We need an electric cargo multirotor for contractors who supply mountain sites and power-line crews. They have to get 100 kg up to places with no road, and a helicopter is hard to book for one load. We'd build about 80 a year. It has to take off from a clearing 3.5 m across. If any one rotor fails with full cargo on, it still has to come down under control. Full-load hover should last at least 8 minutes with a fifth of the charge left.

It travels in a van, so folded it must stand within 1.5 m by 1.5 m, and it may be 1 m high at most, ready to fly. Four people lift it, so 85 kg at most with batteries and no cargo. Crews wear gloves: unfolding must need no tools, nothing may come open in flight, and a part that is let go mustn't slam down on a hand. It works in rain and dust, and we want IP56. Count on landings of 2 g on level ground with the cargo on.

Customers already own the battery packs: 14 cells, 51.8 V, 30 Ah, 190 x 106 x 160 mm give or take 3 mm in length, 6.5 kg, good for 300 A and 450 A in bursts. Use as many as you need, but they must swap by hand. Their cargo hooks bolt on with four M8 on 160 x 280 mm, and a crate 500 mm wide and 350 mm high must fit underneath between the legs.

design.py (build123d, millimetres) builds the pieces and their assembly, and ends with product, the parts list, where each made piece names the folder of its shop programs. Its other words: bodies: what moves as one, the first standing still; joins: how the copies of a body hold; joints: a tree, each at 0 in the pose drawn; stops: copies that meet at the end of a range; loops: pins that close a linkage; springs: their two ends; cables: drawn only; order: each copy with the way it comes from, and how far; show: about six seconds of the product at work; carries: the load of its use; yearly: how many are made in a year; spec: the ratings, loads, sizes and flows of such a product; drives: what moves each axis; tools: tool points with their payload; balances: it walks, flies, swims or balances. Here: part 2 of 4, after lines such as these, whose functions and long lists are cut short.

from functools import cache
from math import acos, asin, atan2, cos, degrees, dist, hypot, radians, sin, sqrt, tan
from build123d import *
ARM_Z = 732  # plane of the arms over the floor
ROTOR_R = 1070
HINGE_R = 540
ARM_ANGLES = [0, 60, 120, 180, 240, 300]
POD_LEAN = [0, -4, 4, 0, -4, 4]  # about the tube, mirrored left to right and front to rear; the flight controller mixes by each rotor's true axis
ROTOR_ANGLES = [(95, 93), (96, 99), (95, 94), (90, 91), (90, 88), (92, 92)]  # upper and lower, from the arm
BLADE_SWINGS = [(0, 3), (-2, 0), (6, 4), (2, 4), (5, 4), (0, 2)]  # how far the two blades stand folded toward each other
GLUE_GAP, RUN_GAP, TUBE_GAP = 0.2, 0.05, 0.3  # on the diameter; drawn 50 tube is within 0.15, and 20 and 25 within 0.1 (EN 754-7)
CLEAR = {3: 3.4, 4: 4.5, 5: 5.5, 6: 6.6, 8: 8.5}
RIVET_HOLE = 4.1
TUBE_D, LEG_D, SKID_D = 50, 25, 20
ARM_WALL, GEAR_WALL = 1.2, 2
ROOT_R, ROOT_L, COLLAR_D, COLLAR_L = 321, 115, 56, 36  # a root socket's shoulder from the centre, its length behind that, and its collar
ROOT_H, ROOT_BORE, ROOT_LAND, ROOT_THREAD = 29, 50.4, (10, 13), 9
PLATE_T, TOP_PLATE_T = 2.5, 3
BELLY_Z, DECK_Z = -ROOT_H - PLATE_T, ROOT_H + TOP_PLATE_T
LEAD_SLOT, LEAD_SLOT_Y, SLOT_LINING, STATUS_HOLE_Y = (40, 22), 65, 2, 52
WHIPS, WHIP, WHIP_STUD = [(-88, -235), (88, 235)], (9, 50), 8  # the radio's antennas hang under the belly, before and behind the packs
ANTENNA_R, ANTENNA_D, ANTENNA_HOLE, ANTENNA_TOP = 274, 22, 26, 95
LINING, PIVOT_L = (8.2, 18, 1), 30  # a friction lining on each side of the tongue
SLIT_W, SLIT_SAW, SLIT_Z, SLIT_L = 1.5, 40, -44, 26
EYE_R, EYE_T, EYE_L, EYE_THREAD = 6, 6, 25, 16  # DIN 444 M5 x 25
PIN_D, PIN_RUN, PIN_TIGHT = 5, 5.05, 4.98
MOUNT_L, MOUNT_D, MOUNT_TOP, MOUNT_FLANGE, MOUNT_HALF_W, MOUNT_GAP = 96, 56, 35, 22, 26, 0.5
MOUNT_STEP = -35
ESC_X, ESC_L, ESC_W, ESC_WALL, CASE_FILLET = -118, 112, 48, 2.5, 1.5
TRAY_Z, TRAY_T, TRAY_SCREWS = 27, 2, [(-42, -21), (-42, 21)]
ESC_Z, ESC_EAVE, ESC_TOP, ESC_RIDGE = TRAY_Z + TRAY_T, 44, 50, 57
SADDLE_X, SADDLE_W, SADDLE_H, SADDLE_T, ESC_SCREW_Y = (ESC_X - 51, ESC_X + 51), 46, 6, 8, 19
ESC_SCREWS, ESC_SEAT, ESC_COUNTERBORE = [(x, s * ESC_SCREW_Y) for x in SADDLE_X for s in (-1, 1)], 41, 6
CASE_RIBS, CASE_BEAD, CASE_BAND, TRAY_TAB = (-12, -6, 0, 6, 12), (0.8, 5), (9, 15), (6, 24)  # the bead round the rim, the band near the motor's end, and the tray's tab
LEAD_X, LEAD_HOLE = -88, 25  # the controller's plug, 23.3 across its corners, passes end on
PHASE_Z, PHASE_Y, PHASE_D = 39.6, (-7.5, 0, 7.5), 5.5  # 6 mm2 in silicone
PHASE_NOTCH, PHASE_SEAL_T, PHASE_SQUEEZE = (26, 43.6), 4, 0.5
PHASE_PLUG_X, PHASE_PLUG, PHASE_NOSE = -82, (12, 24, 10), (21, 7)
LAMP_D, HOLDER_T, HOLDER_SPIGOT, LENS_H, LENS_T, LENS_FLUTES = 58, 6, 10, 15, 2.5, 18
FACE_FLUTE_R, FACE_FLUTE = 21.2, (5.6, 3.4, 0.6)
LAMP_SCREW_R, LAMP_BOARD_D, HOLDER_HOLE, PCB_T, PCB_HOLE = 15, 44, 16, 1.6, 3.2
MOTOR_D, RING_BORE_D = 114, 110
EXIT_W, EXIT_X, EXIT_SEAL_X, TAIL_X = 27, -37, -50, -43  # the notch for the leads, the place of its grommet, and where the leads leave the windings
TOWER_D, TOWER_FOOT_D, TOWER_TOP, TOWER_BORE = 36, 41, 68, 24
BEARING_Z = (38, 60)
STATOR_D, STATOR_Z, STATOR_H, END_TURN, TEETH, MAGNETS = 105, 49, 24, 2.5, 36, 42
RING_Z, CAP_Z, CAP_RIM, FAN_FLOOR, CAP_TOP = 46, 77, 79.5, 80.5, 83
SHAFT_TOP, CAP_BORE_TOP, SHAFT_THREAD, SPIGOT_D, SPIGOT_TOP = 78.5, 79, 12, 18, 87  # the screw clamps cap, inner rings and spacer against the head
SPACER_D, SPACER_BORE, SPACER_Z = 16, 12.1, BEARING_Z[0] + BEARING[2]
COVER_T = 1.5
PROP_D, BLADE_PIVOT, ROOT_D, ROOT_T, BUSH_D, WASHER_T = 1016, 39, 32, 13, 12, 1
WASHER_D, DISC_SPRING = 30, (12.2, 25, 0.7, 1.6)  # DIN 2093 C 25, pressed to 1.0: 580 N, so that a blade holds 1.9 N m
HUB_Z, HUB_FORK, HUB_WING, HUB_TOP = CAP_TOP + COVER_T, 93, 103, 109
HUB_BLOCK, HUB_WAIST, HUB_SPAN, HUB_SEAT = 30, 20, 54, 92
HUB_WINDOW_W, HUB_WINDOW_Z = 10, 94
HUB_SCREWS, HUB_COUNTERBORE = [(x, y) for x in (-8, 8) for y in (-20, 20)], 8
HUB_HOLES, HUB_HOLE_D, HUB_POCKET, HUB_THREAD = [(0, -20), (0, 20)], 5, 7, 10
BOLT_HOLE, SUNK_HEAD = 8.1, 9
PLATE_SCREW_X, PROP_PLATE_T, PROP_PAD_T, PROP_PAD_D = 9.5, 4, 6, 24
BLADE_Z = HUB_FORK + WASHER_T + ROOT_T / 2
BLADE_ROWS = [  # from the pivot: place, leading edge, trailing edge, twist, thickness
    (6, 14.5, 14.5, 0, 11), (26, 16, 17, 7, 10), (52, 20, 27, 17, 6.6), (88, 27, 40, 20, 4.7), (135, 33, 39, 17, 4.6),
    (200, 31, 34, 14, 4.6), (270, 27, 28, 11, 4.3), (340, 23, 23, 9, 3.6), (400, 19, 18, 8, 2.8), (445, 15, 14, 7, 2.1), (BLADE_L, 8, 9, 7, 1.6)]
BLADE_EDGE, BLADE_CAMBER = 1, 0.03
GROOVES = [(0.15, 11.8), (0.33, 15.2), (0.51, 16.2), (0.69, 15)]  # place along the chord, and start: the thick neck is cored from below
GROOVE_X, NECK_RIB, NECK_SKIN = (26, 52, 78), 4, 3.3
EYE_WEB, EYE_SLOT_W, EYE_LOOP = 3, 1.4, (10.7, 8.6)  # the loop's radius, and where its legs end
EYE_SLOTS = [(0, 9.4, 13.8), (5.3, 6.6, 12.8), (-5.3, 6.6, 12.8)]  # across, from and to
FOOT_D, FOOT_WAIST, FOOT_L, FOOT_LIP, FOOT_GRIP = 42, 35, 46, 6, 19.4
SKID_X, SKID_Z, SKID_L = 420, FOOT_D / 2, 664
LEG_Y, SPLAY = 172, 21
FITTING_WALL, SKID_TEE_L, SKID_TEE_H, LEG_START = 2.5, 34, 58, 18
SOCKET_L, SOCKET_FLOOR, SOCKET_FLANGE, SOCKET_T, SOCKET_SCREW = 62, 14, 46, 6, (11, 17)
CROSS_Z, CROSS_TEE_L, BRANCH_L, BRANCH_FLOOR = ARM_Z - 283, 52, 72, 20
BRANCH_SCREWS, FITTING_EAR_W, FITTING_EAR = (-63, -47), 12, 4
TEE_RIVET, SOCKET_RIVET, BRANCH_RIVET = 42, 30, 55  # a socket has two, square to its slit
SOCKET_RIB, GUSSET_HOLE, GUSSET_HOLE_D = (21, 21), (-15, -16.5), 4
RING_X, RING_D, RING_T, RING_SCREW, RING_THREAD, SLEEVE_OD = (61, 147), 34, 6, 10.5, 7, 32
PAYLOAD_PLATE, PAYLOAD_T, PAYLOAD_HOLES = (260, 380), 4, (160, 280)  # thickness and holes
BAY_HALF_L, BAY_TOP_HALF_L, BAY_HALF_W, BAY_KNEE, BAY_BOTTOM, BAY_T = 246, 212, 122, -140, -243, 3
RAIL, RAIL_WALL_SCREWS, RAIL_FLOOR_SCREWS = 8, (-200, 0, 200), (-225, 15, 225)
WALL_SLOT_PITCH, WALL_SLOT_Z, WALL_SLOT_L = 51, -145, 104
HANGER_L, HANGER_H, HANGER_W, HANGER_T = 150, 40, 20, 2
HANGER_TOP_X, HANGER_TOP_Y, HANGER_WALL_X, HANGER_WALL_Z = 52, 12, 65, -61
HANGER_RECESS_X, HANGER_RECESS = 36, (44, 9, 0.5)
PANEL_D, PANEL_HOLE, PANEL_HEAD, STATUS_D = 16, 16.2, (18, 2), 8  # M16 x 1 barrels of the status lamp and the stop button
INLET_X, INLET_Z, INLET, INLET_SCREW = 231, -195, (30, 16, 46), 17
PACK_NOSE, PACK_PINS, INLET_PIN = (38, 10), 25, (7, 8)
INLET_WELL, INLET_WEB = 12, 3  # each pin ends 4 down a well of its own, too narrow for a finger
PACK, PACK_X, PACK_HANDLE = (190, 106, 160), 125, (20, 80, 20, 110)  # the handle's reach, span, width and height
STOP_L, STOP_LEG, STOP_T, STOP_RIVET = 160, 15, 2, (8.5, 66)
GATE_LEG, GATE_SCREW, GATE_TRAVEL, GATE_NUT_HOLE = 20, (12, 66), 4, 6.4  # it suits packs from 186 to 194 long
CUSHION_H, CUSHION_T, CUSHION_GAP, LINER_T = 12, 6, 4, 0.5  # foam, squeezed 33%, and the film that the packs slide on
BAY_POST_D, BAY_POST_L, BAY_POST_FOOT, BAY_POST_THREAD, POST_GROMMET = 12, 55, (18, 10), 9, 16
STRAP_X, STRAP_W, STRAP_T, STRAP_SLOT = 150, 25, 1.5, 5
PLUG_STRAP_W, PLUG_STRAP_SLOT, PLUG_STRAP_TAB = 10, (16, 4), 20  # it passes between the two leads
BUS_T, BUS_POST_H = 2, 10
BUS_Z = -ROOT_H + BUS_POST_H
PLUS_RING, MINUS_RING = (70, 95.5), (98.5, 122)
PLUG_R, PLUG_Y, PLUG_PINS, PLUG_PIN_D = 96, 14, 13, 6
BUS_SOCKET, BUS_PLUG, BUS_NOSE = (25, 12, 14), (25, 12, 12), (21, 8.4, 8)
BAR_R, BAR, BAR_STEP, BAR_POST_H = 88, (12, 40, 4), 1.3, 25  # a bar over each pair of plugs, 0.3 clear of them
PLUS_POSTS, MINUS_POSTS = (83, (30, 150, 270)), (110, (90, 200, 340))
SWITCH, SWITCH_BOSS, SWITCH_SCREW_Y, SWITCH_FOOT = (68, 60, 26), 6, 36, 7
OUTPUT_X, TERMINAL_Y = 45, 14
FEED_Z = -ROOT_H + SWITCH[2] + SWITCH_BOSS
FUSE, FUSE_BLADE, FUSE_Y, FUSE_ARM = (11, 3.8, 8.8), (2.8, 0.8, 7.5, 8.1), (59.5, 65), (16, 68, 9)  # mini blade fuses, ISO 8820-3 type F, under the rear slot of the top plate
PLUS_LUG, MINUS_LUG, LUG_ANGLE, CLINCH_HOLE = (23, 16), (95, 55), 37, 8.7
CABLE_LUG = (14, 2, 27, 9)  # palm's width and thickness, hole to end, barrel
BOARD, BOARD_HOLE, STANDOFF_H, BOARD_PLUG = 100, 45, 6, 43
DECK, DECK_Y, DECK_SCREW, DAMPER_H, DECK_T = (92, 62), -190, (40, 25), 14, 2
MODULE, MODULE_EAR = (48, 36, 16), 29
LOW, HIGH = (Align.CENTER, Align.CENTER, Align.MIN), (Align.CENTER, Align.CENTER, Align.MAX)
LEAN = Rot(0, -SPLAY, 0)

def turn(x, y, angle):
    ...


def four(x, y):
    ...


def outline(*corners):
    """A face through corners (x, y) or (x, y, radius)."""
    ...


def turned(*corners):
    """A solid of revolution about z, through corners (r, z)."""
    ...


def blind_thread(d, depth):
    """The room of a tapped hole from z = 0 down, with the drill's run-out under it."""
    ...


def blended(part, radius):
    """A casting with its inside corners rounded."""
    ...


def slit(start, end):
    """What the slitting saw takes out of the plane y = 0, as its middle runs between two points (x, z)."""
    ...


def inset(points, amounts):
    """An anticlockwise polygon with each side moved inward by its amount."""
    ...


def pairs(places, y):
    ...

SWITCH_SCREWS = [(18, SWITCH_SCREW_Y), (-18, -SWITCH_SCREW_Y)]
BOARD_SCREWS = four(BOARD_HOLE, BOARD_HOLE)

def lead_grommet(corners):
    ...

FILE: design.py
@cache
def make_bearing_spacer():  # faced to suit its base, so that the clamped inner rings take up the bearings' end play
    return make_ring(SPACER_BORE, SPACER_D, BEARING_Z[1] - SPACER_Z)


@cache
def make_bell_cover():
    with BuildPart() as cover:
        with BuildSketch():
            Circle(MOTOR_D / 2)
            Circle(SPIGOT_D / 2 + 0.2, mode=Mode.SUBTRACT)
            with Locations(*HUB_SCREWS):
                Circle(CLEAR[4] / 2, mode=Mode.SUBTRACT)
            with PolarLocations(46, 2, 60):  # drains
                Circle(3 / 2, mode=Mode.SUBTRACT)
        extrude(amount=COVER_T)
    return cover.part


def dog_bone(wings=False):
    with BuildSketch() as bone:
        with Locations((BLADE_PIVOT, 0), (-BLADE_PIVOT, 0)):
            Circle(ROOT_D / 2)
        Rectangle(2 * BLADE_PIVOT, HUB_WAIST)
        if wings:
            RectangleRounded(HUB_BLOCK, HUB_SPAN, 5)
        fillet([v for v in bone.vertices() if abs(abs(v.Y) - HUB_WAIST / 2) < 0.01], 4.5)
    return bone.sketch


@cache
def make_propeller_hub():
    with BuildPart() as hub:
        extrude(Plane.XY.offset(HUB_Z) * dog_bone(True), amount=HUB_FORK - HUB_Z)
        with BuildSketch(Plane.XY.offset(HUB_FORK)):
            RectangleRounded(HUB_BLOCK, HUB_SPAN, 5)
        extrude(amount=HUB_WING - HUB_FORK)
        with Locations((0, 0, HUB_WING)):
            Box(HUB_BLOCK, HUB_WAIST, HUB_TOP - HUB_WING, align=LOW)
        with Locations((0, 0, HUB_WINDOW_Z)):
            Box(HUB_WINDOW_W, HUB_SPAN, HUB_TOP - HUB_WINDOW_Z, align=LOW, mode=Mode.SUBTRACT)
        with Locations((0, 0, HUB_Z)):
            Cylinder(SPIGOT_D / 2, HUB_POCKET, align=LOW, mode=Mode.SUBTRACT)
        with Locations(*[(x, y, HUB_WING) for x, y in HUB_SCREWS]):
            CounterBoreHole(CLEAR[4] / 2, HUB_COUNTERBORE / 2, HUB_WING - HUB_SEAT, 30)
        with Locations(*[(x, y, HUB_WING) for x, y in HUB_HOLES]):
            Hole(HUB_HOLE_D / 2, 30)
        with Locations((BLADE_PIVOT, 0, HUB_FORK), (-BLADE_PIVOT, 0, HUB_FORK)):
            Hole(8 / 2, 30)
        with Locations((PLATE_SCREW_X, 0, HUB_TOP), (-PLATE_SCREW_X, 0, HUB_TOP)):
            add(blind_thread(4, HUB_THREAD), mode=Mode.SUBTRACT)
    return hub.part


@cache
def make_propeller_plate():
    with BuildPart() as plate:
        extrude(dog_bone(), amount=PROP_PLATE_T)
        with Locations((BLADE_PIVOT, 0), (-BLADE_PIVOT, 0)):
            Cylinder(PROP_PAD_D / 2, PROP_PAD_T, align=LOW)
            Hole(BOLT_HOLE / 2, 10)
        with Locations((PLATE_SCREW_X, 0, PROP_PLATE_T), (-PLATE_SCREW_X, 0, PROP_PLATE_T)):
            CounterSinkHole(CLEAR[4] / 2, SUNK_HEAD / 2, 10, 90)
    return plate.part


STATIONS = (0, 0.04, 0.15, 0.35, 0.6, 0.82, 1)  # along the chord


def chord_point(x, lead, trail, twist, s):
    y = lead - s * (lead + trail)
    return Vector(x, y, y * tan(radians(twist)) + 4 * BLADE_CAMBER * (lead + trail) * s * (1 - s) * min(x / 60, 1))


def half_thickness(thick, s):
    return BLADE_EDGE / 2 + (thick - BLADE_EDGE) / 2 * 2.6 * sqrt(s) * (1 - s)


def camber_line(*row):
    return [chord_point(*row[:4], s) for s in STATIONS]


def blade_section(*row):
    """A cambered aerofoil whose leading edge lies toward +y."""
    halves = [half_thickness(row[-1], s) for s in STATIONS]
    upper, lower = ([spot + (0, 0, side * half) for spot, half in zip(camber_line(*row), halves)] for side in (1, -1))
    return Wire([Edge.make_spline(upper), Edge.make_line(upper[-1], lower[-1]), Edge.make_spline(lower[::-1]), Edge.make_line(lower[0], upper[0])])


def groove_section(x, s, end):
    """A groove across the neck at x, round the part s of the chord, open below; end is -1 and 1 at its ends, which have draft."""
    before, after = next((a, b) for a, b in zip(BLADE_ROWS, BLADE_ROWS[1:]) if x <= b[0])
    _, lead, trail, twist, thick = (a + (b - a) * (x - before[0]) / (after[0] - before[0]) for a, b in zip(before, after))
    half = (GROOVES[1][0] - GROOVES[0][0] - NECK_RIB / (lead + trail)) / 2
    roof = [chord_point(x, lead, trail, twist, u) + (0, 0, half_thickness(thick, u) - NECK_SKIN) for u in (s - half, s + half)]
    draft = end * tan(radians(1))
    corners = [*roof, roof[1] + (0, -0.25, -12), roof[0] + (0, 0.25, -12)]
    return Wire.make_polygon([spot + (draft * (roof[0].Z - spot.Z), 0, 0) for spot in corners])


@cache
def neck_grooves():
    return [Solid.make_loft([groove_section(x, s, end) for x, end in zip((start, *GROOVE_X), (-1, 0, 0, 1))], ruled=True) for s, start in GROOVES]


@cache
def eye_slots():
    """They core the eye under its washers along the pull, so that the neck's ribs run on unbroken and loop round the bush"""
    r, leg = EYE_LOOP
    with BuildSketch() as slots:
        with BuildLine(mode=Mode.PRIVATE) as loop:
            Line((leg, r), (0, r))
            CenterArc((0, 0), r, 90, 180)
            Line((0, -r), (leg, -r))
        SlotArc(loop.wire(), EYE_SLOT_W)
        for y, start, end in EYE_SLOTS:
            SlotCenterPoint(((start + end) / 2, y), (end, y), EYE_SLOT_W)
    upper = extrude(Pos(0, 0, EYE_WEB / 2) * slots.sketch, amount=ROOT_T / 2, taper=-0.7, mode=Mode.PRIVATE)
    return [upper, upper.mirror(Plane.XY)]


@cache
def make_ccw_blade():
    """The eye carries 2.8 kN in loaded hover and 5.1 kN at full throttle."""
    r, h, bore = ROOT_D / 2, ROOT_T / 2, BUSH_D / 2 + 0.1
    with BuildPart() as blade:
        add(Solid.make_loft([blade_section(*row) for row in BLADE_ROWS]))
        add(turned((0, -h), (r - 0.3, -h), (r, 0), (r - 0.3, h), (0, h)))
        add(turned((0, -h), (bore + 0.1, -h), (bore, 0), (bore + 0.1, h), (0, h)), mode=Mode.SUBTRACT)
        add(eye_slots() + neck_grooves(), mode=Mode.SUBTRACT)
    return blade.part


@cache
def make_cw_blade():
    with BuildPart() as blade:
        add(make_ccw_blade())
        mirror(about=Plane.XZ, mode=Mode.REPLACE)
    return blade.part


@cache
def make_thrust_washer():
    return make_ring(BUSH_D + 0.2, WASHER_D, WASHER_T)


@cache
def make_blade_bush():
    r, h = BUSH_D / 2, HUB_TOP - HUB_FORK
    with BuildPart() as bush:
        add(turned((BOLT_HOLE / 2, 0), (r - 0.3, 0), (r, 0.3), (r, h - 0.3), (r - 0.3, h), (BOLT_HOLE / 2, h)))
    return bush.part


def rounded_loft(*rows):
    """A ruled solid through rounded rectangles (z, x from, x to, width, radius)."""
    return Solid.make_loft([Pos(0, 0, z) * outline((x0, -w / 2, r), (x1, -w / 2, r), (x1, w / 2, r), (x0, w / 2, r)).outer_wire() for z, x0, x1, w, r in rows], ruled=True)


def level(builder, z):
    return builder.edges().filter_by_position(Axis.Z, z - 0.01, z + 0.01)


@cache
def controller_room():
    a, b, w, t = ESC_X - ESC_L / 2, ESC_X + ESC_L / 2, ESC_W, ESC_WALL
    with BuildPart() as room:
        add(rounded_loft((ESC_Z, a + t, b - t, w - 2 * t, 3), (ESC_EAVE - 1, a + t + 0.6, b - t - 0.6, w - 2 * t - 1.2, 3), (ESC_TOP - t, a + 7, b - 7, w - 14, 3)))
        fillet(level(room, ESC_EAVE - 1) + level(room, ESC_TOP - t), CASE_FILLET)
        add(rounded_loft((ESC_TOP - t - 1, a + 10, a + 63, 27, 3), (ESC_RIDGE - t, a + 17, a + 56, 21, 3)))
        fillet(level(room, ESC_RIDGE - t), CASE_FILLET)
        for x, y in ESC_SCREWS:
            with Locations((x + (x - ESC_X) * 0.02, y * 1.05, ESC_Z)):
                Cone(5, 5.8, ESC_TOP - ESC_Z, align=LOW, mode=Mode.SUBTRACT)
    return room.part


@cache
def controller_casting():
    a, b, w = ESC_X - ESC_L / 2, ESC_X + ESC_L / 2, ESC_W
    with BuildPart() as case:
        add(rounded_loft((ESC_Z, a, b, w, 5), (ESC_EAVE, a + 0.6, b - 0.6, w - 1.2, 5), (ESC_TOP, a + 6, b - 6, w - 12, 5)))
        add(rounded_loft((ESC_TOP - 1, a + 8, a + 66, 32, 4), (ESC_RIDGE, a + 16, a + 58, 26, 4)))
        for y in CASE_RIBS:
            with Locations((0, y, 0)):
                add(rounded_loft((ESC_TOP - 1, a + 69, b - 9, 3.4, 1.2), (ESC_TOP + 2, a + 71, b - 11, 2.6, 1.2)))
        roof = case.faces().filter_by_position(Axis.Z, ESC_TOP - 0.01, ESC_TOP + 0.01).sort_by(SortBy.AREA)[-1]
        fillet(roof.inner_wires().edges(), CASE_FILLET)
        flute = turned((0, 0), (2, 0, 1.95), (2, 14), (0, 14))
        with Locations(*[Pos(a + 64.6, (y + z) / 2, ESC_TOP + 1.9) * Rot(0, -45, 0) for y, z in zip(CASE_RIBS, CASE_RIBS[1:])]):  # the ribs run on up the ridge's slope
            add(flute, mode=Mode.SUBTRACT)
        (proud, high), (near, far) = CASE_BEAD, CASE_BAND
        add(rounded_loft((ESC_Z, a - proud, b + proud, w + 2 * proud, 5 + proud), (ESC_Z + high, a - proud + 0.2, b + proud - 0.2, w + 2 * proud - 0.4, 5 + proud)))
        add(rounded_loft((ESC_Z + 1, b - far, b - near, w + proud, 1), (ESC_EAVE + 0.3, b - far + 0.5, b - near - 0.5, w + proud - 1, 1), (ESC_TOP + proud, b - far + 0.8, b - near - 0.8, w - 12, 1)))
        add(rounded_loft((ESC_Z + 1, b - 8, b + 0.5, PHASE_NOTCH[0] + 6, 2), (PHASE_NOTCH[1] + 3.5, b - 8, b, PHASE_NOTCH[0] + 5, 2)))  # hood over the leads' notch
        add(controller_room(), mode=Mode.SUBTRACT)
    return case.part


def phase_notch(squeeze=0):
    """Open toward the tray, so that the case goes on over the motor's plugged-in leads."""
    half, top = PHASE_NOTCH[0] / 2 + squeeze, PHASE_NOTCH[1] + squeeze
    return [(-half, ESC_Z), (half, ESC_Z), (half - 0.7, top, 2), (0.7 - half, top, 2)]


PHASE_SEAL_X = ESC_X + ESC_L / 2 - 3.5


def notch_room():
    return Solid.extrude(Plane.YZ.offset(PHASE_SEAL_X - 1) * outline(*phase_notch()), (PHASE_SEAL_T + 2, 0, 0))


@cache
def make_phase_grommet():  # slit down to its holes for the leads
    return lead_grommet(phase_notch(PHASE_SQUEEZE))


@cache
def make_controller_case():
    with BuildPart() as case:
        add(controller_casting())
        add(notch_room(), mode=Mode.SUBTRACT)
        with Locations(*[(x, y, ESC_TOP) for x, y in ESC_SCREWS]):
            CounterBoreHole(CLEAR[3] / 2, ESC_COUNTERBORE / 2, ESC_TOP - ESC_SEAT, ESC_TOP - ESC_Z)
    return case.part


@cache
def make_controller_tray():
    a, b, w = ESC_X - ESC_L / 2, MOUNT_STEP - 1, ESC_W / 2
    with BuildPart() as tray:
        with BuildSketch():
            add(outline((a, -w, 5), (-56, -w), (-50, -MOUNT_HALF_W), (b, -MOUNT_HALF_W, 2), (b, MOUNT_HALF_W, 2), (-50, MOUNT_HALF_W), (-56, w), (a, w, 5)))
            with Locations((a, 0)):
                RectangleRounded(2 * TRAY_TAB[0], TRAY_TAB[1], 3)
            with Locations(*ESC_SCREWS, *TRAY_SCREWS):
                Circle(CLEAR[3] / 2, mode=Mode.SUBTRACT)
            with Locations((LEAD_X, 0)):
                Circle(LEAD_HOLE / 2, mode=Mode.SUBTRACT)
        extrude(amount=TRAY_T)
    return tray.part


@cache
def make_controller_saddle():  # its glue sets with the case screwed down, which lines it up with the tray
    with BuildPart() as saddle:
        with BuildSketch(Plane.YZ):
            with Locations((0, TRAY_Z - SADDLE_H / 2)):
                Rectangle(SADDLE_W, SADDLE_H)
            Circle((TUBE_D + GLUE_GAP) / 2, mode=Mode.SUBTRACT)
        extrude(amount=SADDLE_T / 2, both=True)
        with Locations((0, ESC_SCREW_Y, TRAY_Z), (0, -ESC_SCREW_Y, TRAY_Z)):
            Hole(3 / 2, SADDLE_H)
    return saddle.part


LAMP_SCREWS = [(LAMP_SCREW_R, 0), (-LAMP_SCREW_R, 0)]
HOLDER_R = (TUBE_D - GLUE_GAP) / 2 - ARM_WALL
HOLDER_OUTSIDE = [(HOLDER_R - 0.5, -HOLDER_SPIGOT), (HOLDER_R, 0.5 - HOLDER_SPIGOT), (HOLDER_R, 0), (LAMP_D / 2, 0), (LAMP_D / 2, HOLDER_T)]
HOLDER_INSIDE = [(HOLDER_R - 2, -HOLDER_SPIGOT), (HOLDER_R - 2, 0), (HOLDER_HOLE / 2, 0)]


@cache
def make_lamp_holder():
    with BuildPart() as holder:
        add(turned(*HOLDER_INSIDE[::-1], *HOLDER_OUTSIDE, (HOLDER_HOLE / 2, HOLDER_T)))
        with Locations(*LAMP_SCREWS):
            Hole(3 / 2, 10)
    return holder.part


@cache
def make_lamp_board():
    with BuildPart() as board:
        Cylinder(LAMP_BOARD_D / 2, PCB_T, align=LOW)
        with Locations(*LAMP_SCREWS):
            Hole(PCB_HOLE / 2)
    return board.part


LENS_ROOF = LENS_H - LENS_T
LENS_INSIDE = [(0, LENS_ROOF - 1.5), (10, LENS_ROOF - 1.5), (12, LENS_ROOF), (LAMP_D / 2 - 0.85 - LENS_T, LENS_ROOF, 1.5), (LAMP_D / 2 - LENS_T, 0)]


def lens_screw_hole():
    return turned((0, PCB_T), (1.7, PCB_T), (1.9, LENS_H), (0, LENS_H))


@cache
def make_lamp_lens():
    r, top = LAMP_D / 2, LENS_ROOF
    with BuildPart() as lens:
        add(turned((r, 0), (r - 1, LENS_H, 4), (11, LENS_H), (9, LENS_H - 1.5), (0, LENS_H - 1.5), *LENS_INSIDE))
        with Locations((0, 0, 1)), PolarLocations(r - LENS_T - 0.1, LENS_FLUTES):  # flutes that spread the light
            Cone(0.7, 1.3, top - 1, align=LOW)
        with Locations((0, 0, LENS_T)), PolarLocations(r + 1.2, LENS_FLUTES):
            Cone(2.1, 3.2, top, align=LOW, mode=Mode.SUBTRACT)
        with BuildSketch(Plane.XY.offset(LENS_H)), PolarLocations(FACE_FLUTE_R, LENS_FLUTES):
            SlotOverall(*FACE_FLUTE[:2])
        extrude(amount=-FACE_FLUTE[2], taper=45, mode=Mode.SUBTRACT)
        with Locations(*[(x, y, PCB_T) for x, y in LAMP_SCREWS]):
            Cone(3.3, 3.6, top - PCB_T + 0.5, align=LOW)
        with Locations(*LAMP_SCREWS):
            add(lens_screw_hole(), mode=Mode.SUBTRACT)
    return lens.part


# ---------------------------------------------------------------- landing gear

LEG_FITTING_R, SKID_FITTING_R = LEG_D / 2 + FITTING_WALL, SKID_D / 2 + FITTING_WALL
SOCKET_EAR = (LEG_FITTING_R + FITTING_EAR, 8 - SOCKET_L)
SOCKET_SLIT = [turn((LEG_D + SLIT_SAW) / 2 - 1, z - SOCKET_L, SPLAY) for z in (-SLIT_SAW / 2, 18)]
BRANCH_EARS = [(x, SKID_FITTING_R + FITTING_EAR) for x in BRANCH_SCREWS]
BRANCH_SLIT = [(x - BRANCH_L, (SKID_D + SLIT_SAW) / 2 - 1) for x in (-SLIT_SAW / 2, 30)]
BRANCH_TOP = SKID_FITTING_R + FITTING_EAR + 4.5


def socket_core(stock=0):
    """The bore of a leg socket, about the upright leg."""
    r = (LEG_D + GLUE_GAP) / 2 - stock
    return turned((0, 15), (9, 15), (9, -SOCKET_FLOOR), (r, -SOCKET_FLOOR), (r, 0.5 - SOCKET_L), (r + 0.5, -SOCKET_L), (0, -SOCKET_L))


@cache
def socket_body():
    with BuildPart() as body:
        with Locations(LEAN):
            Cylinder(LEG_FITTING_R, SOCKET_L, align=HIGH)
        x, z = SOCKET_EAR
        ear = Plane.XZ * outline((10, -SOCKET_L), (x + 4.5, -SOCKET_L, 3), (x + 4.5, z + 7, 3), (10, z + 12))
        extrude(LEAN * ear, amount=FITTING_EAR_W / 2, both=True)
        extrude(Plane.XZ * outline((1 - SOCKET_FLANGE / 2, -2), (0, -2), (5, -48), (2.5, -48)), amount=1.5, both=True)
        reach, drop = SOCKET_RIB
        rib = Plane.YZ * outline((reach, 0), (-reach, 0), (-reach, -SOCKET_T + 1), (1 - LEG_FITTING_R, -drop), (LEG_FITTING_R - 1, -drop), (reach, -SOCKET_T + 1))
        extrude(LEAN * rib, amount=1.5, both=True)
        split(bisect_by=Plane.XY.offset(-1), keep=Keep.BOTTOM)
        with BuildSketch():
            RectangleRounded(SOCKET_FLANGE, SOCKET_FLANGE, 6)
        extrude(amount=-SOCKET_T)
    return blended(body.part, 1)


@cache
def make_leg_socket():
    with BuildPart() as socket:
        add(socket_body())
        add(LEAN * socket_core(), mode=Mode.SUBTRACT)
        add(slit(*SOCKET_SLIT), mode=Mode.SUBTRACT)
        with Locations(*four(*SOCKET_SCREW)):
            Hole(4 / 2, SOCKET_T)
        with Locations(LEAN * Plane.XZ.location), Locations(SOCKET_EAR):
            Hole(3 / 2, FITTING_EAR_W)
            Cylinder(CLEAR[3] / 2, FITTING_EAR_W, align=LOW, mode=Mode.SUBTRACT)
        with Locations(LEAN * Plane.XZ.location), Locations((0, -SOCKET_RIVET)):
            Hole(RIVET_HOLE / 2, LEG_D)
    return socket.part


def branch_core(stock=0):
    r = (SKID_D + GLUE_GAP) / 2 - stock
    return Rot(0, -90, 0) * turned((0, BRANCH_FLOOR), (r, BRANCH_FLOOR), (r, BRANCH_L - 0.5), (r + 0.5, BRANCH_L), (0, BRANCH_L))


@cache
def cross_tee_body():
    with BuildPart() as body:
        with Locations(LEAN):
            Cylinder(LEG_FITTING_R, CROSS_TEE_L)
        with Locations(Rot(0, -90, 0)):
            Cylinder(SKID_FITTING_R, BRANCH_L, align=LOW)
        extrude(Plane.XZ * outline((BRANCH_SCREWS[0] - 7, 8), (BRANCH_SCREWS[1] + 9, 8), (BRANCH_SCREWS[1] + 6, BRANCH_TOP, 3), (BRANCH_SCREWS[0] - 6, BRANCH_TOP, 3)), amount=FITTING_EAR_W / 2, both=True)
        extrude(Plane.XZ * outline((-32, -11), (-5, -11), (-4, -27)), amount=1.5, both=True)
    return blended(body.part, 1)

@cache
def make_cross_tee():
    with BuildPart() as tee:
        add(cross_tee_body())
        add(branch_core(), mode=Mode.SUBTRACT)
        add(slit(*BRANCH_SLIT), mode=Mode.SUBTRACT)
        with Locations(LEAN):
            Hole((LEG_D + GLUE_GAP) / 2, CROSS_TEE_L)
        with Locations(Plane.XZ), Locations(*BRANCH_EARS):
            Hole(3 / 2, FITTING_EAR_W)
            Cylinder(CLEAR[3] / 2, FITTING_EAR_W, align=LOW, mode=Mode.SUBTRACT)
        with Locations(Plane.XZ), Locations(GUSSET_HOLE):
            Hole(GUSSET_HOLE_D / 2)
        with Locations(LEAN * Pos(LEG_FITTING_R, 0, 0) * Rot(0, 90, 0), (-BRANCH_RIVET, 0, -SKID_FITTING_R)):
            Hole(RIVET_HOLE / 2, 5)
    return tee.part


def stem_core(stock=0):
    r = (LEG_D + GLUE_GAP) / 2 - stock
    return turned((0, 0), (8, 0), (8, LEG_START), (r, LEG_START), (r, SKID_TEE_H - 0.5), (r + 0.5, SKID_TEE_H), (0, SKID_TEE_H))


@cache
def skid_tee_body():
    with BuildPart() as body:
        Cylinder(SKID_FITTING_R, SKID_TEE_L, rotation=(90, 0, 0))
        add(turned((0, 0), (10.5, 0), (LEG_FITTING_R, LEG_START - 2), (LEG_FITTING_R, SKID_TEE_H), (0, SKID_TEE_H)))
    return blended(body.part, 1.5)


@cache
def make_skid_tee():
    with BuildPart() as tee:
        add(skid_tee_body())
        add(stem_core(), mode=Mode.SUBTRACT)
        with Locations(Plane.XZ):
            Hole((SKID_D + GLUE_GAP) / 2)
        with Locations(Plane.YZ), Locations((0, 0), (0, TEE_RIVET)):
            Cylinder(RIVET_HOLE / 2, LEG_D, align=LOW, mode=Mode.SUBTRACT)
    return tee.part


FOOT_BORE = [(FOOT_GRIP / 2, 0), (FOOT_GRIP / 2, FOOT_L - FOOT_LIP), (8.5, FOOT_L - FOOT_LIP), (8.5, FOOT_L)]


@cache
def make_foot():
    r, waist = FOOT_D / 2, FOOT_WAIST / 2
    with BuildPart() as foot:
        add(turned(*FOOT_BORE[::-1], (13, 0), (r, 7, 3), (r, 17, 3), (waist, 21, 2), (waist, 26, 2), (r, 30, 3), (r, FOOT_L, 4)))
    return foot.part


@cache
def make_payload_ring():
    r = RING_D / 2
    with BuildPart() as ring:
        extrude(outline((-r, r, 2), (-r, -r, r), (r, -r, r), (r, r, 2)), amount=RING_T / 2, both=True)
        Hole((SKID_D + GLUE_GAP) / 2)
        with Locations(*[Pos(x, r, 0) * Rot(-90, 0, 0) for x in (-RING_SCREW, RING_SCREW)]):
            add(blind_thread(3, RING_THREAD), mode=Mode.SUBTRACT)
    return ring.part


MIDDLE_SLEEVE_L, SIDE_SLEEVE_L = 2 * RING_X[0] - RING_T, RING_X[1] - RING_X[0] - RING_T


def sleeve(length):
    with BuildPart() as part:
        Cylinder(SLEEVE_OD / 2, length)
        Hole(SKID_D / 2)
    return part.part


@cache
def make_middle_sleeve():
    return sleeve(MIDDLE_SLEEVE_L)


@cache
def make_side_sleeve():
    return sleeve(SIDE_SLEEVE_L)


PAYLOAD_SCREWS = [(x, y + dy) for x, y in four(RING_X[0], LEG_Y) for dy in (-RING_SCREW, RING_SCREW)]
PAYLOAD_Z = CROSS_Z + RING_D / 2


@cache
def make_payload_plate():
    with BuildPart() as plate:
        with BuildSketch():
            RectangleRounded(*PAYLOAD_PLATE, 12)
            with Locations(*PAYLOAD_SCREWS):
                Circle(CLEAR[3] / 2, mode=Mode.SUBTRACT)
            Circle(CLEAR[5] / 2, mode=Mode.SUBTRACT)
            with GridLocations(*PAYLOAD_HOLES, 2, 2):
                Circle(CLEAR[8] / 2, mode=Mode.SUBTRACT)
            with GridLocations(224, 110, 2, 3):  # strap slots
                SlotOverall(56, 10, rotation=90, mode=Mode.SUBTRACT)
        extrude(amount=PAYLOAD_T)
    return plate.part



WALL_SCREWS = [(x, BAY_BOTTOM + RAIL / 2) for x in RAIL_WALL_SCREWS]
INLET_SCREWS = [(s * INLET_X, INLET_Z + dz) for s in (1, -1) for dz in (-INLET_SCREW, INLET_SCREW)]
FLOOR_SCREWS = [(s * x, s * (BAY_HALF_W - RAIL / 2)) for s in (-1, 1) for x in RAIL_FLOOR_SCREWS]
STRAP_Y = PACK[1]
STOP_X, GATE_X = (PACK_X + s * (PACK[0] / 2 + CUSHION_GAP) for s in (-1, 1))  # behind and before a pair of packs
STOP_RIVETS, GATE_SCREWS = four(STOP_X - STOP_RIVET[0], STOP_RIVET[1]), four(GATE_X + GATE_SCREW[0], GATE_SCREW[1])
HANGER_MIDDLE = BELLY_Z - HANGER_WALL_Z


@cache
def make_bay_wall():
    half = [(BAY_HALF_L, BAY_BOTTOM, 4), (BAY_HALF_L, BAY_KNEE, 20), (BAY_TOP_HALF_L, BELLY_Z, 2)]
    with BuildPart() as wall:
        with BuildSketch():
            add(outline(*half, *[(-x, z, r) for x, z, r in half[::-1]]))
            for k in range(-3, 4):
                with Locations((k * WALL_SLOT_PITCH, WALL_SLOT_Z)):
                    SlotOverall(WALL_SLOT_L, 25 if abs(k) < 2 else 19, rotation=90, mode=Mode.SUBTRACT)
            with Locations(*WALL_SCREWS, *INLET_SCREWS):
                Circle(CLEAR[3] / 2, mode=Mode.SUBTRACT)
            with Locations((HANGER_WALL_X, HANGER_WALL_Z), (-HANGER_WALL_X, HANGER_WALL_Z)):
                Circle(CLEAR[4] / 2, mode=Mode.SUBTRACT)
            with Locations(*[(s * (INLET_X - (INLET[0] + PLUG_STRAP_SLOT[1]) / 2), INLET_Z) for s in (1, -1)]):
                SlotOverall(*PLUG_STRAP_SLOT, rotation=90, mode=Mode.SUBTRACT)
            with Locations((0, HANGER_WALL_Z)):
                Circle(PANEL_HOLE / 2, mode=Mode.SUBTRACT)
        extrude(amount=BAY_T)
    return wall.part


@cache
def make_bay_floor():
    with BuildPart() as floor:
        with BuildSketch():
            RectangleRounded(2 * BAY_HALF_L, 2 * BAY_HALF_W - 0.4, 3)
            with GridLocations(116, 44, 4, 5):
                SlotOverall(84, 22, mode=Mode.SUBTRACT)
            with Locations(*four(STRAP_X, STRAP_Y + STRAP_SLOT / 2)):
                SlotCenterToCenter(STRAP_W, STRAP_SLOT, mode=Mode.SUBTRACT)
            with Locations(*GATE_SCREWS):
                SlotCenterToCenter(2 * GATE_TRAVEL, CLEAR[5], mode=Mode.SUBTRACT)
            Circle(POST_GROMMET / 2, mode=Mode.SUBTRACT)
            for d, spots in ((CLEAR[3], FLOOR_SCREWS), (RIVET_HOLE, STOP_RIVETS)):
                with Locations(*spots):
                    Circle(d / 2, mode=Mode.SUBTRACT)
        extrude(amount=PLATE_T)
    return floor.part


def pack_angle(leg, holes, d):
    with BuildPart() as angle:
        extrude(Plane.XZ * outline((0, 0), (0, STOP_LEG), (STOP_T, STOP_LEG), (STOP_T, STOP_T), (leg, STOP_T), (leg, 0)), amount=STOP_L / 2, both=True)
        with Locations(*pairs(holes[:1], holes[1])):
            Hole(d / 2)
    return angle.part


@cache
def make_pack_stop():  # two packs are pushed in against its cushion
    return pack_angle(STOP_LEG, STOP_RIVET, RIVET_HOLE)


@cache
def make_pack_gate():  # it is pressed against the packs and clamped by two thumb screws, and comes off so that they slide straight out
    return pack_angle(GATE_LEG, GATE_SCREW, GATE_NUT_HOLE)


BAY_POST_PROFILE = [(BAY_POST_D / 2 - 1.5, BAY_POST_L), (BAY_POST_D / 2, BAY_POST_L - 4), (BAY_POST_D / 2, BAY_POST_FOOT[1] + 3), (BAY_POST_FOOT[0] / 2, BAY_POST_FOOT[1]), (BAY_POST_FOOT[0] / 2, 0)]


@cache
def make_bay_post():
    """It stands on the payload plate and slides in a grommet of the floor: it steadies the packs fore and aft, and hangs no cargo on the floor"""
    with BuildPart() as part:
        add(turned((0, BAY_POST_L), *BAY_POST_PROFILE, (0, 0)))
        with Locations(Rot(180, 0, 0)):
            add(blind_thread(5, BAY_POST_THREAD), mode=Mode.SUBTRACT)
    return part.part


@cache
def make_bay_rail():
    with BuildPart() as rail:
        Box(2 * BAY_HALF_L, RAIL, RAIL)
        with Locations(*[(x, 0) for x in RAIL_FLOOR_SCREWS]):
            Hole(3 / 2)
        with Locations(Plane.XZ), Locations(*[(x, 0) for x in RAIL_WALL_SCREWS]):
            Hole(3 / 2)
    return rail.part


def hanger_recesses():
    with BuildSketch() as recesses:
        with Locations((HANGER_RECESS_X, HANGER_MIDDLE), (-HANGER_RECESS_X, HANGER_MIDDLE)):
            RectangleRounded(*HANGER_RECESS[:2], 3.2)
    return recesses.sketch


@cache
def make_bay_hanger():
    with BuildPart() as hanger:
        extrude(Plane.YZ * outline((0, 0), (HANGER_W, 0), (HANGER_W, HANGER_T), (HANGER_T, HANGER_T), (HANGER_T, HANGER_H), (0, HANGER_H)), amount=HANGER_L / 2, both=True)
        with Locations((HANGER_TOP_X, HANGER_TOP_Y), (-HANGER_TOP_X, HANGER_TOP_Y)):
            Hole(CLEAR[4] / 2)
        with Locations(Plane.XZ), Locations((0, HANGER_MIDDLE)):
            Hole(PANEL_HOLE / 2)
            with Locations((HANGER_WALL_X, 0), (-HANGER_WALL_X, 0)):
                Hole(CLEAR[4] / 2)
        extrude(Plane.XZ.offset(-HANGER_T) * hanger_recesses(), amount=HANGER_RECESS[2], mode=Mode.SUBTRACT)
    return hanger.part


# ---------------------------------------------------------------- power and signals

OUTPUT_SCREWS = pairs([OUTPUT_X], TERMINAL_Y)
SWITCH_TERMINALS = [(d, x, y, z + ROOT_H) for d, spots, z in ((6, four(*PLUS_LUG), FEED_Z), (8, OUTPUT_SCREWS, BUS_Z)) for x, y in spots]  # thread and place


def bus_ring(radii, posts, pin, plus):
    """The plus ring has a tongue for the main switch, and the minus ring four nuts for the packs' lugs."""
    with BuildPart() as ring:
        with BuildSketch():
            Circle(radii[1])
            Circle(radii[0], mode=Mode.SUBTRACT)
            if plus:
                add(outline((OUTPUT_X - 8, -26, 4), (75, -26), (75, 26), (OUTPUT_X - 8, 26, 4)))
            with Locations(*(OUTPUT_SCREWS if plus else four(*MINUS_LUG))):
                Circle((CLEAR[8] if plus else CLINCH_HOLE) / 2, mode=Mode.SUBTRACT)
            with Locations(*[turn(PLUG_R + pin, y, angle) for angle in ARM_ANGLES for y in (-PLUG_Y, PLUG_Y)]):
                Circle((PLUG_PIN_D + 0.1) / 2, mode=Mode.SUBTRACT)
            with Locations(*[turn(posts[0], 0, angle) for angle in posts[1]], *[turn(BAR_R, 0, angle) for angle in ARM_ANGLES if plus]):
                Circle(CLEAR[4] / 2, mode=Mode.SUBTRACT)
        extrude(amount=BUS_T)
    return ring.part


@cache
def make_plus_ring():
    return bus_ring(PLUS_RING, PLUS_POSTS, -PLUG_PINS / 2, True)


@cache
def make_minus_ring():
    return bus_ring(MINUS_RING, MINUS_POSTS, PLUG_PINS / 2, False)


@cache
def make_plug_bar():
    """Its foot stands on a post between two plugs, and its ends keep them in their sockets."""
    half, foot = BAR[1] / 2, PLUG_Y - BUS_SOCKET[1] / 2 - 1
    with BuildPart() as bar:
        extrude(Plane.YZ * outline((-half, BAR_STEP), (-foot, BAR_STEP), (-foot, 0), (foot, 0), (foot, BAR_STEP), (half, BAR_STEP), (half, BAR[2]), (-half, BAR[2])), amount=BAR[0] / 2, both=True)
        Hole(CLEAR[4] / 2)
    return bar.part


@cache
def make_signal_board():
    with BuildPart() as board:
        Box(BOARD, BOARD, PCB_T, align=LOW)
        with Locations(*BOARD_SCREWS):
            Hole(PCB_HOLE / 2)
    return board.part


@cache
def make_avionics_deck():
    with BuildPart() as deck:
        with BuildSketch():
            RectangleRounded(*DECK, 6)
            with Locations(*four(*DECK_SCREW)):
                Circle(CLEAR[3] / 2, mode=Mode.SUBTRACT)
        extrude(amount=DECK_T)
    return deck.part


# ---------------------------------------------------------------- bought parts

def hexagon(across, height, top):
    with BuildPart() as prism:
        with BuildSketch(Plane.XY.offset(top)):
            RegularPolygon(across / 2, 6, major_radius=False)
        extrude(amount=-height)
    return prism.part


@cache
def make_screw(standard, d, length):
    r, tip = d / 2, min(0.12 * d, 0.6)
    shank = [(0, -length), (r - tip, -length), (r, tip - length)]
    if standard == "ISO4762":
        head = {3: 5.5, 4: 7}[d] / 2
        shape, key, top = [(r, 0), (head, 0), (head, 0.9 * d), (head - 0.1 * d, d), (0, d)], {3: 2.5, 4: 3}[d], d
    elif standard == "ISO7380":
        head, top = {3: 5.7, 4: 7.6, 5: 9.5, 6: 10.5, 8: 14}[d] / 2, 0.55 * d
        shape, key = [(r, 0), (head, 0), (head, 0.15 * top), (0.78 * head, 0.66 * top), (0.45 * head, top), (0, top)], {3: 2, 4: 2.5, 5: 3, 6: 4, 8: 5}[d]
    else:
        shape, key, top = [(r, -0.62 * d), (1.12 * d, 0), (0, 0)], 2.5, 0
    with BuildPart() as screw:
        add(turned(*shank, *shape))
        add(hexagon(key, 0.45 * d, top), mode=Mode.SUBTRACT)
    return screw.part


@cache
def make_locknut(d):
    across, hex_h, height = {4: (7, 3.2, 5), 6: (10, 5.2, 7)}[d]
    with BuildPart() as nut:
        add(hexagon(across, hex_h, hex_h))
        with Locations((0, 0, hex_h)):
            Cone(0.47 * across, 0.4 * across, height - hex_h, align=LOW)
        Hole(d / 2)
    return nut.part


@cache
def make_ring(bore, outside, height):
    with BuildPart() as ring:
        Cylinder(outside / 2, height, align=LOW)
        Hole(bore / 2)
    return ring.part


@cache
def make_nut(bore, across, height):
    with BuildPart() as nut:
        add(hexagon(across, height, height))
        Hole(bore / 2)
    return nut.part


@cache
def make_clinch_nut(d, shank, body, height):
    with BuildPart() as nut:
        add(turned((d / 2, -0.9), (shank / 2, -0.9), (shank / 2, 0), (body / 2, 0), (body / 2, height), (d / 2, height)))
    return nut.part


@cache
def make_thumb_screw():
    with BuildPart() as screw:
        add(turned((0, -8), (2, -8), (2.5, -7.5), (2.5, 0), (5, 0), (5, 7.5), (9.5, 7.5), (10, 8), (10, 11), (9.5, 11.5), (0, 11.5)))
        with Locations((0, 0, 9.5)), PolarLocations(10, 30):  # knurl
            Box(0.8, 0.8, 4, rotation=(0, 0, 45), mode=Mode.SUBTRACT)
    return screw.part


@cache
def make_dowel(d, length):
    r, lead = d / 2, d / 10
    with BuildPart() as pin:
        add(turned((0, 0), (r - lead, 0), (r, lead), (r, length - lead), (r - lead, length), (0, length)))
    return pin.part


@cache
def make_eye_bolt():
    with BuildPart() as bolt:
        Cylinder(EYE_R, EYE_T, rotation=(90, 0, 0))
        Cylinder(5 / 2, EYE_L, align=HIGH)
        with Locations(Plane.XZ):
            Hole(PIN_RUN / 2)
    return bolt.part


@cache
def make_hinge_pin():
    with BuildPart() as pin:
        add(turned((0, -11), (2.5, -11), (3, -10.5), (3, -2.6), (2.3, -2.6), (2.3, 0), (4, 0), (4, PIVOT_L), (6.5, PIVOT_L), (6.5, PIVOT_L + 5), (6, PIVOT_L + 5.5), (0, PIVOT_L + 5.5)))
        add(hexagon(4, 3.3, PIVOT_L + 5.5), mode=Mode.SUBTRACT)
    return pin.part


@cache
def make_o_ring(bore, cord):
    with BuildPart() as ring:
        Torus((bore + cord) / 2, cord / 2)
    return ring.part


@cache
def make_disc_spring(bore, outside, t, height):  # unloaded
    with BuildPart() as disc:
        add(turned((outside / 2, 0), (outside / 2, t), (bore / 2, height), (bore / 2, height - t)))
    return disc.part


@cache
def make_rivet(grip):
    with BuildPart() as rivet:
        add(turned((0, 0.5), (1.2, 0.5), (1.2, 1.7), (2.7, 1.4), (4.2, 0.6), (4.2, 0), (2, 0), (2, -grip), (2.9, -grip - 1.6), (2.2, -grip - 4), (0, -grip - 4)))
    return rivet.part


@cache
def make_grommet(hole, bore, panel, flange=1.2):
    r, rim, lip = hole / 2, hole / 2 + flange, 1.3
    with BuildPart() as grommet:
        add(turned((bore / 2, lip), (rim, lip, 0.4 * lip), (rim, 0, 0.4 * lip), (r, 0), (r, -panel), (rim, -panel, 0.4 * lip), (rim, -panel - lip, 0.4 * lip), (bore / 2, -panel - lip)))
    return grommet.part


@cache
def make_sleeve_grommet():  # it lines the holes in both tray and tube
    with BuildPart() as grommet:
        add(make_grommet(LEAD_HOLE, 12, TRAY_T, 2.5))
        add(turned((6, -3), (LEAD_HOLE / 2 - 0.1, -3), (LEAD_HOLE / 2 - 0.1, -9.5), (LEAD_HOLE / 2 - 1.5, -9.5, 0.5)))
    return grommet.part


@cache
def make_slot_grommet():
    (length, width), lip = LEAD_SLOT, 1.3
    with BuildPart() as grommet:
        with BuildSketch(Plane.XY.offset(lip)):
            SlotOverall(length + 2 * SLOT_LINING, width + 2 * SLOT_LINING)
            SlotOverall(length - 2 * SLOT_LINING, width - 2 * SLOT_LINING, mode=Mode.SUBTRACT)
        extrude(amount=-TOP_PLATE_T - 2 * lip)
        with BuildSketch():
            Rectangle(2 * length, 2 * width)
            SlotOverall(length, width, mode=Mode.SUBTRACT)
        extrude(amount=-TOP_PLATE_T, mode=Mode.SUBTRACT)
    return grommet.part


@cache
def make_sheet(length, width, thickness):
    with BuildPart() as sheet:
        Box(length, width, thickness, align=LOW)
    return sheet.part


@cache
def make_standoff(d, height, stud, across=None):
    with BuildPart() as standoff:
        add(hexagon(across, height, height) if across else Solid.make_cylinder(4, height))
        Cylinder(d / 2, stud, align=HIGH)
        with Locations((0, 0, height)):
            Cylinder(d / 2, height - 1.5, align=HIGH, mode=Mode.SUBTRACT)
    return standoff.part


TOOTH = (38, 51, 3.4)  # root, tip, width


@cache
def make_stator_stack():
    root, tip, width = TOOTH
    with BuildPart() as stack:
        with BuildSketch(Plane.XY.offset(STATOR_Z)):
            Circle(root)
            Circle(root - 4.5, mode=Mode.SUBTRACT)
            Circle(TOWER_FOOT_D / 2)
            with PolarLocations(0, 2, angular_range=180):
                Rectangle(2 * root - 4, 7)
            Circle(TOWER_D / 2, mode=Mode.SUBTRACT)
            with PolarLocations(0, TEETH):
                Polygon((root - 1, -width / 2), (tip - 0.5, -width / 2), (STATOR_D / 2 - 0.15, -3.6), (STATOR_D / 2 - 0.15, 3.6), (tip - 0.5, width / 2), (root - 1, width / 2), align=None)
        extrude(amount=STATOR_H)
    return stack.part


@cache
def make_windings():
    root, tip, width = TOOTH
    with BuildPart() as coil:
        with BuildSketch(Plane.YZ.offset(root + 1)), Locations((0, STATOR_Z + STATOR_H / 2)):
            RectangleRounded(6.4, STATOR_H + 2 * END_TURN, 2.4)
            Rectangle(width, STATOR_H, mode=Mode.SUBTRACT)
        extrude(amount=tip - root - 1.5)
    with BuildPart() as windings:
        with PolarLocations(0, TEETH):
            add(coil.part)
        with Locations((0, 0, STATOR_Z - END_TURN - 0.8)):
            add(make_ring(2 * root + 4, 2 * root + 10, 2))
        with Locations((TAIL_X, 0, PHASE_Z - PHASE_D / 2 - 0.5)):  # the potted joints of the three leads
            Box(4, 2 * PHASE_Y[-1] + PHASE_D + 1, 10, align=(Align.MIN, Align.CENTER, Align.MIN))
    return windings.part


@cache
def make_magnet_ring():
    with BuildPart() as ring:
        with Locations((0, 0, RING_Z)):
            add(make_ring(RING_BORE_D, MOTOR_D, CAP_RIM - RING_Z))
        with Locations((0, 0, STATOR_Z)), PolarLocations(STATOR_D / 2 + 0.5, MAGNETS):
            Box(2.5, 6.6, STATOR_H, align=(Align.MIN, Align.CENTER, Align.MIN))
    return ring.part


@cache
def make_controller_board():
    with BuildPart() as board:
        with BuildSketch(Plane.XY.offset(ESC_Z + 4)), Locations((ESC_X, 0)):
            Rectangle(ESC_L - 24, ESC_W - 10)
            Rectangle(ESC_L - 10, 26)
        extrude(amount=PCB_T)
        with Locations((ESC_X - 16, 0, ESC_Z)), GridLocations(9.5, 20, 6, 2):  # transistors, cooled by the tray
            Box(8, 12, 4, align=LOW)
        with Locations((ESC_X - 20, 0, ESC_Z + 11.5)), GridLocations(13, 0, 3, 1):  # capacitors
            Cylinder(6.2, 24, rotation=(90, 0, 0))
        with Locations((ESC_X + 14, 0, ESC_Z + 4 + PCB_T)):
            Box(10, 10, 1.5, align=LOW)
        with Locations((PHASE_PLUG_X, 0, PHASE_Z)):  # socket for the motor's plug
            Box(10, *PHASE_PLUG[1:], align=(Align.MAX, Align.CENTER, Align.CENTER))
        extrude(Plane.YZ * Pos(0, PHASE_Z, PHASE_PLUG_X) * plug_nose(*PHASE_NOSE, 0.1), amount=-7.5, mode=Mode.SUBTRACT)
    return board.part


@cache
def make_phase_plug():
    with BuildPart() as plug:
        Box(*PHASE_PLUG, align=(Align.MIN, Align.CENTER, Align.CENTER))
        extrude(Plane.YZ * plug_nose(*PHASE_NOSE), amount=-7)
    return plug.part


@cache
def make_antenna():
    r, h = ANTENNA_D / 2, ANTENNA_TOP - DECK_Z
    with BuildPart() as antenna:
        add(turned((0, -TOP_PLATE_T), (1.5, -TOP_PLATE_T), (1.5, 0), (r, 0), (r, 16), (r - 0.6, 17), (r - 1, h, 2), (0, h)))
    return antenna.part


@cache
def make_whip():  # its stud points up
    r, length = WHIP[0] / 2, WHIP[1]
    with BuildPart() as whip:
        add(turned((0, WHIP_STUD), (3, WHIP_STUD), (3, 0), (r + 1.5, 0), (r + 1.5, -6), (r, -8), (r - 0.5, -length, 3), (0, -length)))
    return whip.part


@cache
def make_panel_body(face_d, room):
    """The threaded body of the status lamp or the stop button, with the room for its lens or button."""
    r, head, h = PANEL_D / 2, PANEL_HEAD[0] / 2, PANEL_HEAD[1]
    with BuildPart() as body:
        add(turned((0, -26), (r - 1, -26), (r - 1, -15), (r, -15), (r, 0), (head, 0), (head, h - 0.8), (head - 0.8, h), (0, h)))
        with Locations((0, 0, h)):
            Hole(face_d / 2, room)
        with Locations((0, 0, -26)), GridLocations(4, 0, 3, 1):  # solder tabs
            Box(0.5, 2.8, 7, align=HIGH)
    return body.part


@cache
def make_panel_face(d, rise):
    with BuildPart() as face:
        add(turned((0, PANEL_HEAD[1] - 2.5), (d / 2, PANEL_HEAD[1] - 2.5), (d / 2, PANEL_HEAD[1] + rise, 0.8 * rise), (0, PANEL_HEAD[1] + rise)))
    return face.part


@cache
def make_module(fins):
    with BuildPart() as module:
        with BuildSketch():
            SlotOverall(2 * MODULE_EAR + 9, 9)
            with Locations((MODULE_EAR, 0), (-MODULE_EAR, 0)):
                Circle(CLEAR[3] / 2, mode=Mode.SUBTRACT)
        extrude(amount=2)
        with BuildSketch():
            RectangleRounded(*MODULE[:2], 3)
        extrude(amount=MODULE[2])
        if fins:
            with Locations((0, 0, MODULE[2])), GridLocations(5, 0, fins, 1):
                Box(2.5, MODULE[1], 3, align=HIGH, mode=Mode.SUBTRACT)
    return module.part


@cache
def make_flight_controller():
    with BuildPart() as unit:
        Box(66, 48, 22, align=LOW)
        chamfer(unit.edges().filter_by(Axis.Z) + unit.edges().group_by(Axis.Z)[-1], 2)
        with Locations((0, 24, 8)), GridLocations(10, 0, 6, 1):
            Box(8, 2, 5, mode=Mode.SUBTRACT)
    return unit.part


@cache
def make_main_switch():
    """An insulating housing on a base that the bottom plate cools, with an input for each pack and an arm that holds the auxiliary outputs' fuses"""
    with BuildPart() as switch:
        Box(*SWITCH, align=LOW)
        Box(OUTPUT_X + 9, 52, BUS_POST_H, align=(Align.MIN, Align.CENTER, Align.MIN))
        Box(50, 2 * SWITCH_SCREW_Y + 10, SWITCH_FOOT, align=LOW)
        with Locations(*four(*PLUS_LUG)):
            Cylinder(CABLE_LUG[0] / 2, SWITCH[2] + SWITCH_BOSS, align=LOW)
        with Locations((0, 0, SWITCH[2])):
            Box(*FUSE_ARM, align=(Align.CENTER, Align.MIN, Align.MAX))
        with Locations(*[(0, y, SWITCH[2]) for y in FUSE_Y]), GridLocations(FUSE_BLADE[3], 0, 2, 1):
            Box(*FUSE_BLADE[:2], FUSE_BLADE[2] + 0.5, align=HIGH, mode=Mode.SUBTRACT)
        with Locations(*SWITCH_SCREWS):
            Hole(4 / 2)
        for d, *spot in SWITCH_TERMINALS:
            with Locations(tuple(spot)):
                Hole(d / 2, 9)
    return switch.part


@cache
def make_fuse():
    with BuildPart() as fuse:
        Box(*FUSE, align=LOW)
        with GridLocations(FUSE_BLADE[3], 0, 2, 1):
            Box(*FUSE_BLADE[:3], align=HIGH)
    return fuse.part


@cache
def make_cable_lug():
    palm, t, end, barrel = CABLE_LUG
    with BuildPart() as lug:
        extrude(outline((-palm / 2, -palm / 2, 6.9), (palm / 2, -palm / 2), (palm, -barrel / 2), (palm, barrel / 2), (palm / 2, palm / 2), (-palm / 2, palm / 2, 6.9)), amount=t)
        Hole(6.4 / 2)
        with Locations(Pos(palm / 2, 0, barrel / 2) * Rot(0, 90, 0)):
            add(turned((0, 1), (2.5, 1), (barrel / 2 - 0.1, palm / 2 - 1), (barrel / 2 - 0.1, end - palm / 2), (3.5, end - palm / 2), (3.5, palm / 2), (0, palm / 2)))
    return lug.part


def plug_nose(length, width, play=0):
    """Keyed by two cut corners."""
    x, y, cut = length / 2 + play, width / 2 + play, 0.3 * width
    return outline((-x, -y), (x - cut, -y), (x, cut - y), (x, y - cut), (x - cut, y), (-x, y))


@cache
def make_bus_socket():
    with BuildPart() as socket:
        Box(*BUS_SOCKET, align=LOW)
        extrude(Plane.XY.offset(BUS_SOCKET[2]) * plug_nose(*BUS_NOSE[:2], 0.1), amount=-BUS_NOSE[2] - 0.5, mode=Mode.SUBTRACT)
        with GridLocations(PLUG_PINS, 0, 2, 1):
            Cylinder(PLUG_PIN_D / 2, 4, align=HIGH)
    return socket.part


@cache
def make_bus_plug():  # its leads leave at one end
    with BuildPart() as plug:
        Box(*BUS_PLUG, align=LOW)
        extrude(plug_nose(*BUS_NOSE[:2]), amount=-BUS_NOSE[2])
    return plug.part


def pack_noses(play=0):
    """One for each pole, with the inlet's web between them."""
    with BuildSketch() as noses:
        add(plug_nose(*PACK_NOSE, play))
        Rectangle(INLET_WEB - 2 * play, INLET[1], mode=Mode.SUBTRACT)
    return Rot(0, 90, 0) * noses.sketch


@cache
def make_pack_inlet():
    """Its pins stand in keyed wells, and are dead while its own pack is out; the live side, on the pack, has the sockets."""
    with BuildPart() as inlet:
        Box(*INLET)
        chamfer(inlet.edges().filter_by(Axis.X), 2)
        extrude(Pos(INLET[0] / 2, 0, 0) * pack_noses(0.1), amount=-INLET_WELL, mode=Mode.SUBTRACT)
        with Locations(Plane.XZ), Locations((0, INLET_SCREW), (0, -INLET_SCREW)):
            Hole(3 / 2)
    return inlet.part


@cache
def make_pack_plug():
    with BuildPart() as plug:
        Box(16, INLET[1] - 2, INLET[2] - 4, align=(Align.MIN, Align.CENTER, Align.CENTER))
        chamfer(plug.edges().filter_by(Axis.X), 2)
        extrude(pack_noses(), amount=0.5 - INLET_WELL)
        with Locations(Plane.YZ), GridLocations(0, PACK_PINS, 1, 2):
            Hole((INLET_PIN[0] + 0.1) / 2, INLET_WELL)
    return plug.part


@cache
def make_pack():
    reach, span, width, height = PACK_HANDLE
    with BuildPart() as pack:
        Box(*PACK, align=LOW)
        fillet(pack.edges(), 4)
        with BuildSketch(Plane.XY.offset(height)), Locations((PACK[0] / 2, 0)):  # a webbing loop to draw it out by
            SlotOverall(span, 2 * reach, rotation=90)
            SlotOverall(span - 4, 2 * reach - 4, rotation=90, mode=Mode.SUBTRACT)
        extrude(amount=width)
    return pack.part


@cache
def make_plug_strap():
    """It runs through the wall behind an inlet and ties the plug to it; a pull on its free end opens it."""
    x, y, t = INLET[0] / 2, INLET[1] / 2, STRAP_T
    inside = [(-x, -y - BAY_T), (x, -y - BAY_T), (x + 16, 1 - y), (x + 16, y - 1), (x, y), (-x, y)]
    with BuildPart() as strap:
        with BuildSketch():
            add(outline(*inset(inside, [-t] * 6)))
            add(outline(*inside), mode=Mode.SUBTRACT)
        extrude(amount=PLUG_STRAP_W / 2, both=True)
        with Locations((x, y + t, 0)):  # the lap and the free end
            Box(2 * x + PLUG_STRAP_TAB, t, PLUG_STRAP_W, align=(Align.MAX, Align.MIN, Align.CENTER))
    return strap.part


@cache
def make_strap():
    top, y, t = PLATE_T + LINER_T + PACK[2], STRAP_Y, STRAP_T
    with BuildPart() as strap:
        with BuildSketch(Plane.YZ):
            add(outline((-y - t, -t, t), (y + t, -t, t), (y + t, top + t, 4 + t), (-y - t, top + t, 4 + t)))
            add(outline((-y, 0), (y, 0), (y, top, 4), (-y, top, 4)), mode=Mode.SUBTRACT)
        extrude(amount=STRAP_W / 2, both=True)
        with Locations((0, 0, -t)):  # the buckle lies under the floor, in reach
            Box(STRAP_W + 6, 36, 7, align=HIGH)
    return strap.part


# ---------------------------------------------------------------- where the copies lie

HUB = Pos(0, 0, ARM_Z)
FLIP, ALONG_X, TOWARD_Y = Rot(180, 0, 0), Rot(0, 90, 0), Rot(-90, 0, 0)  # they turn z to -z, +x and +y
BOTH = (Location(), FLIP)
ARMS = [HUB * Rot(0, 0, angle) for angle in ARM_ANGLES]
ROOTS = [arm * Pos(ROOT_R, 0, 0) for arm in ARMS]
HINGES = [arm * Pos(HINGE_R, 0, 0) for arm in ARMS]
PODS = [arm * Pos(ROTOR_R, 0, 0) * Rot(lean, 0, 0) for arm, lean in zip(ARMS, POD_LEAN)]
UNITS = [pod * side for pod in PODS for side in BOTH]
ROTORS = [pod * Rot(0, 0, angle) * side for pod, angles in zip(PODS, ROTOR_ANGLES) for angle, side in zip(angles, BOTH)]
PIVOTS = [rotor * Pos(x, 0, 0) for rotor in ROTORS for x in (BLADE_PIVOT, -BLADE_PIVOT)]
SWINGS = [way * swing for swings in BLADE_SWINGS for swing in swings for way in (1, -1)]
BLADE_ROOTS = [pod * Rot(0, 0, angle + half) * Pos(BLADE_PIVOT, 0, z) for pod, angles in zip(PODS, ROTOR_ANGLES) for angle, z in zip(angles, (BLADE_Z, -BLADE_Z)) for half in (0, 180)]
BLADES = [root * Rot(0, 0, swing) for root, swing in zip(BLADE_ROOTS, SWINGS)]
LAMPS = [pod * Pos(MOUNT_L / 2, 0, 0) * ALONG_X for pod in PODS]
HALVES = [Location(), Rot(0, 0, 180)]
SKIDS = [half * Pos(SKID_X, 0, SKID_Z) for half in HALVES]
LEGS = [skid * Pos(0, y, 0) * LEAN for skid in SKIDS for y in (-LEG_Y, LEG_Y)]
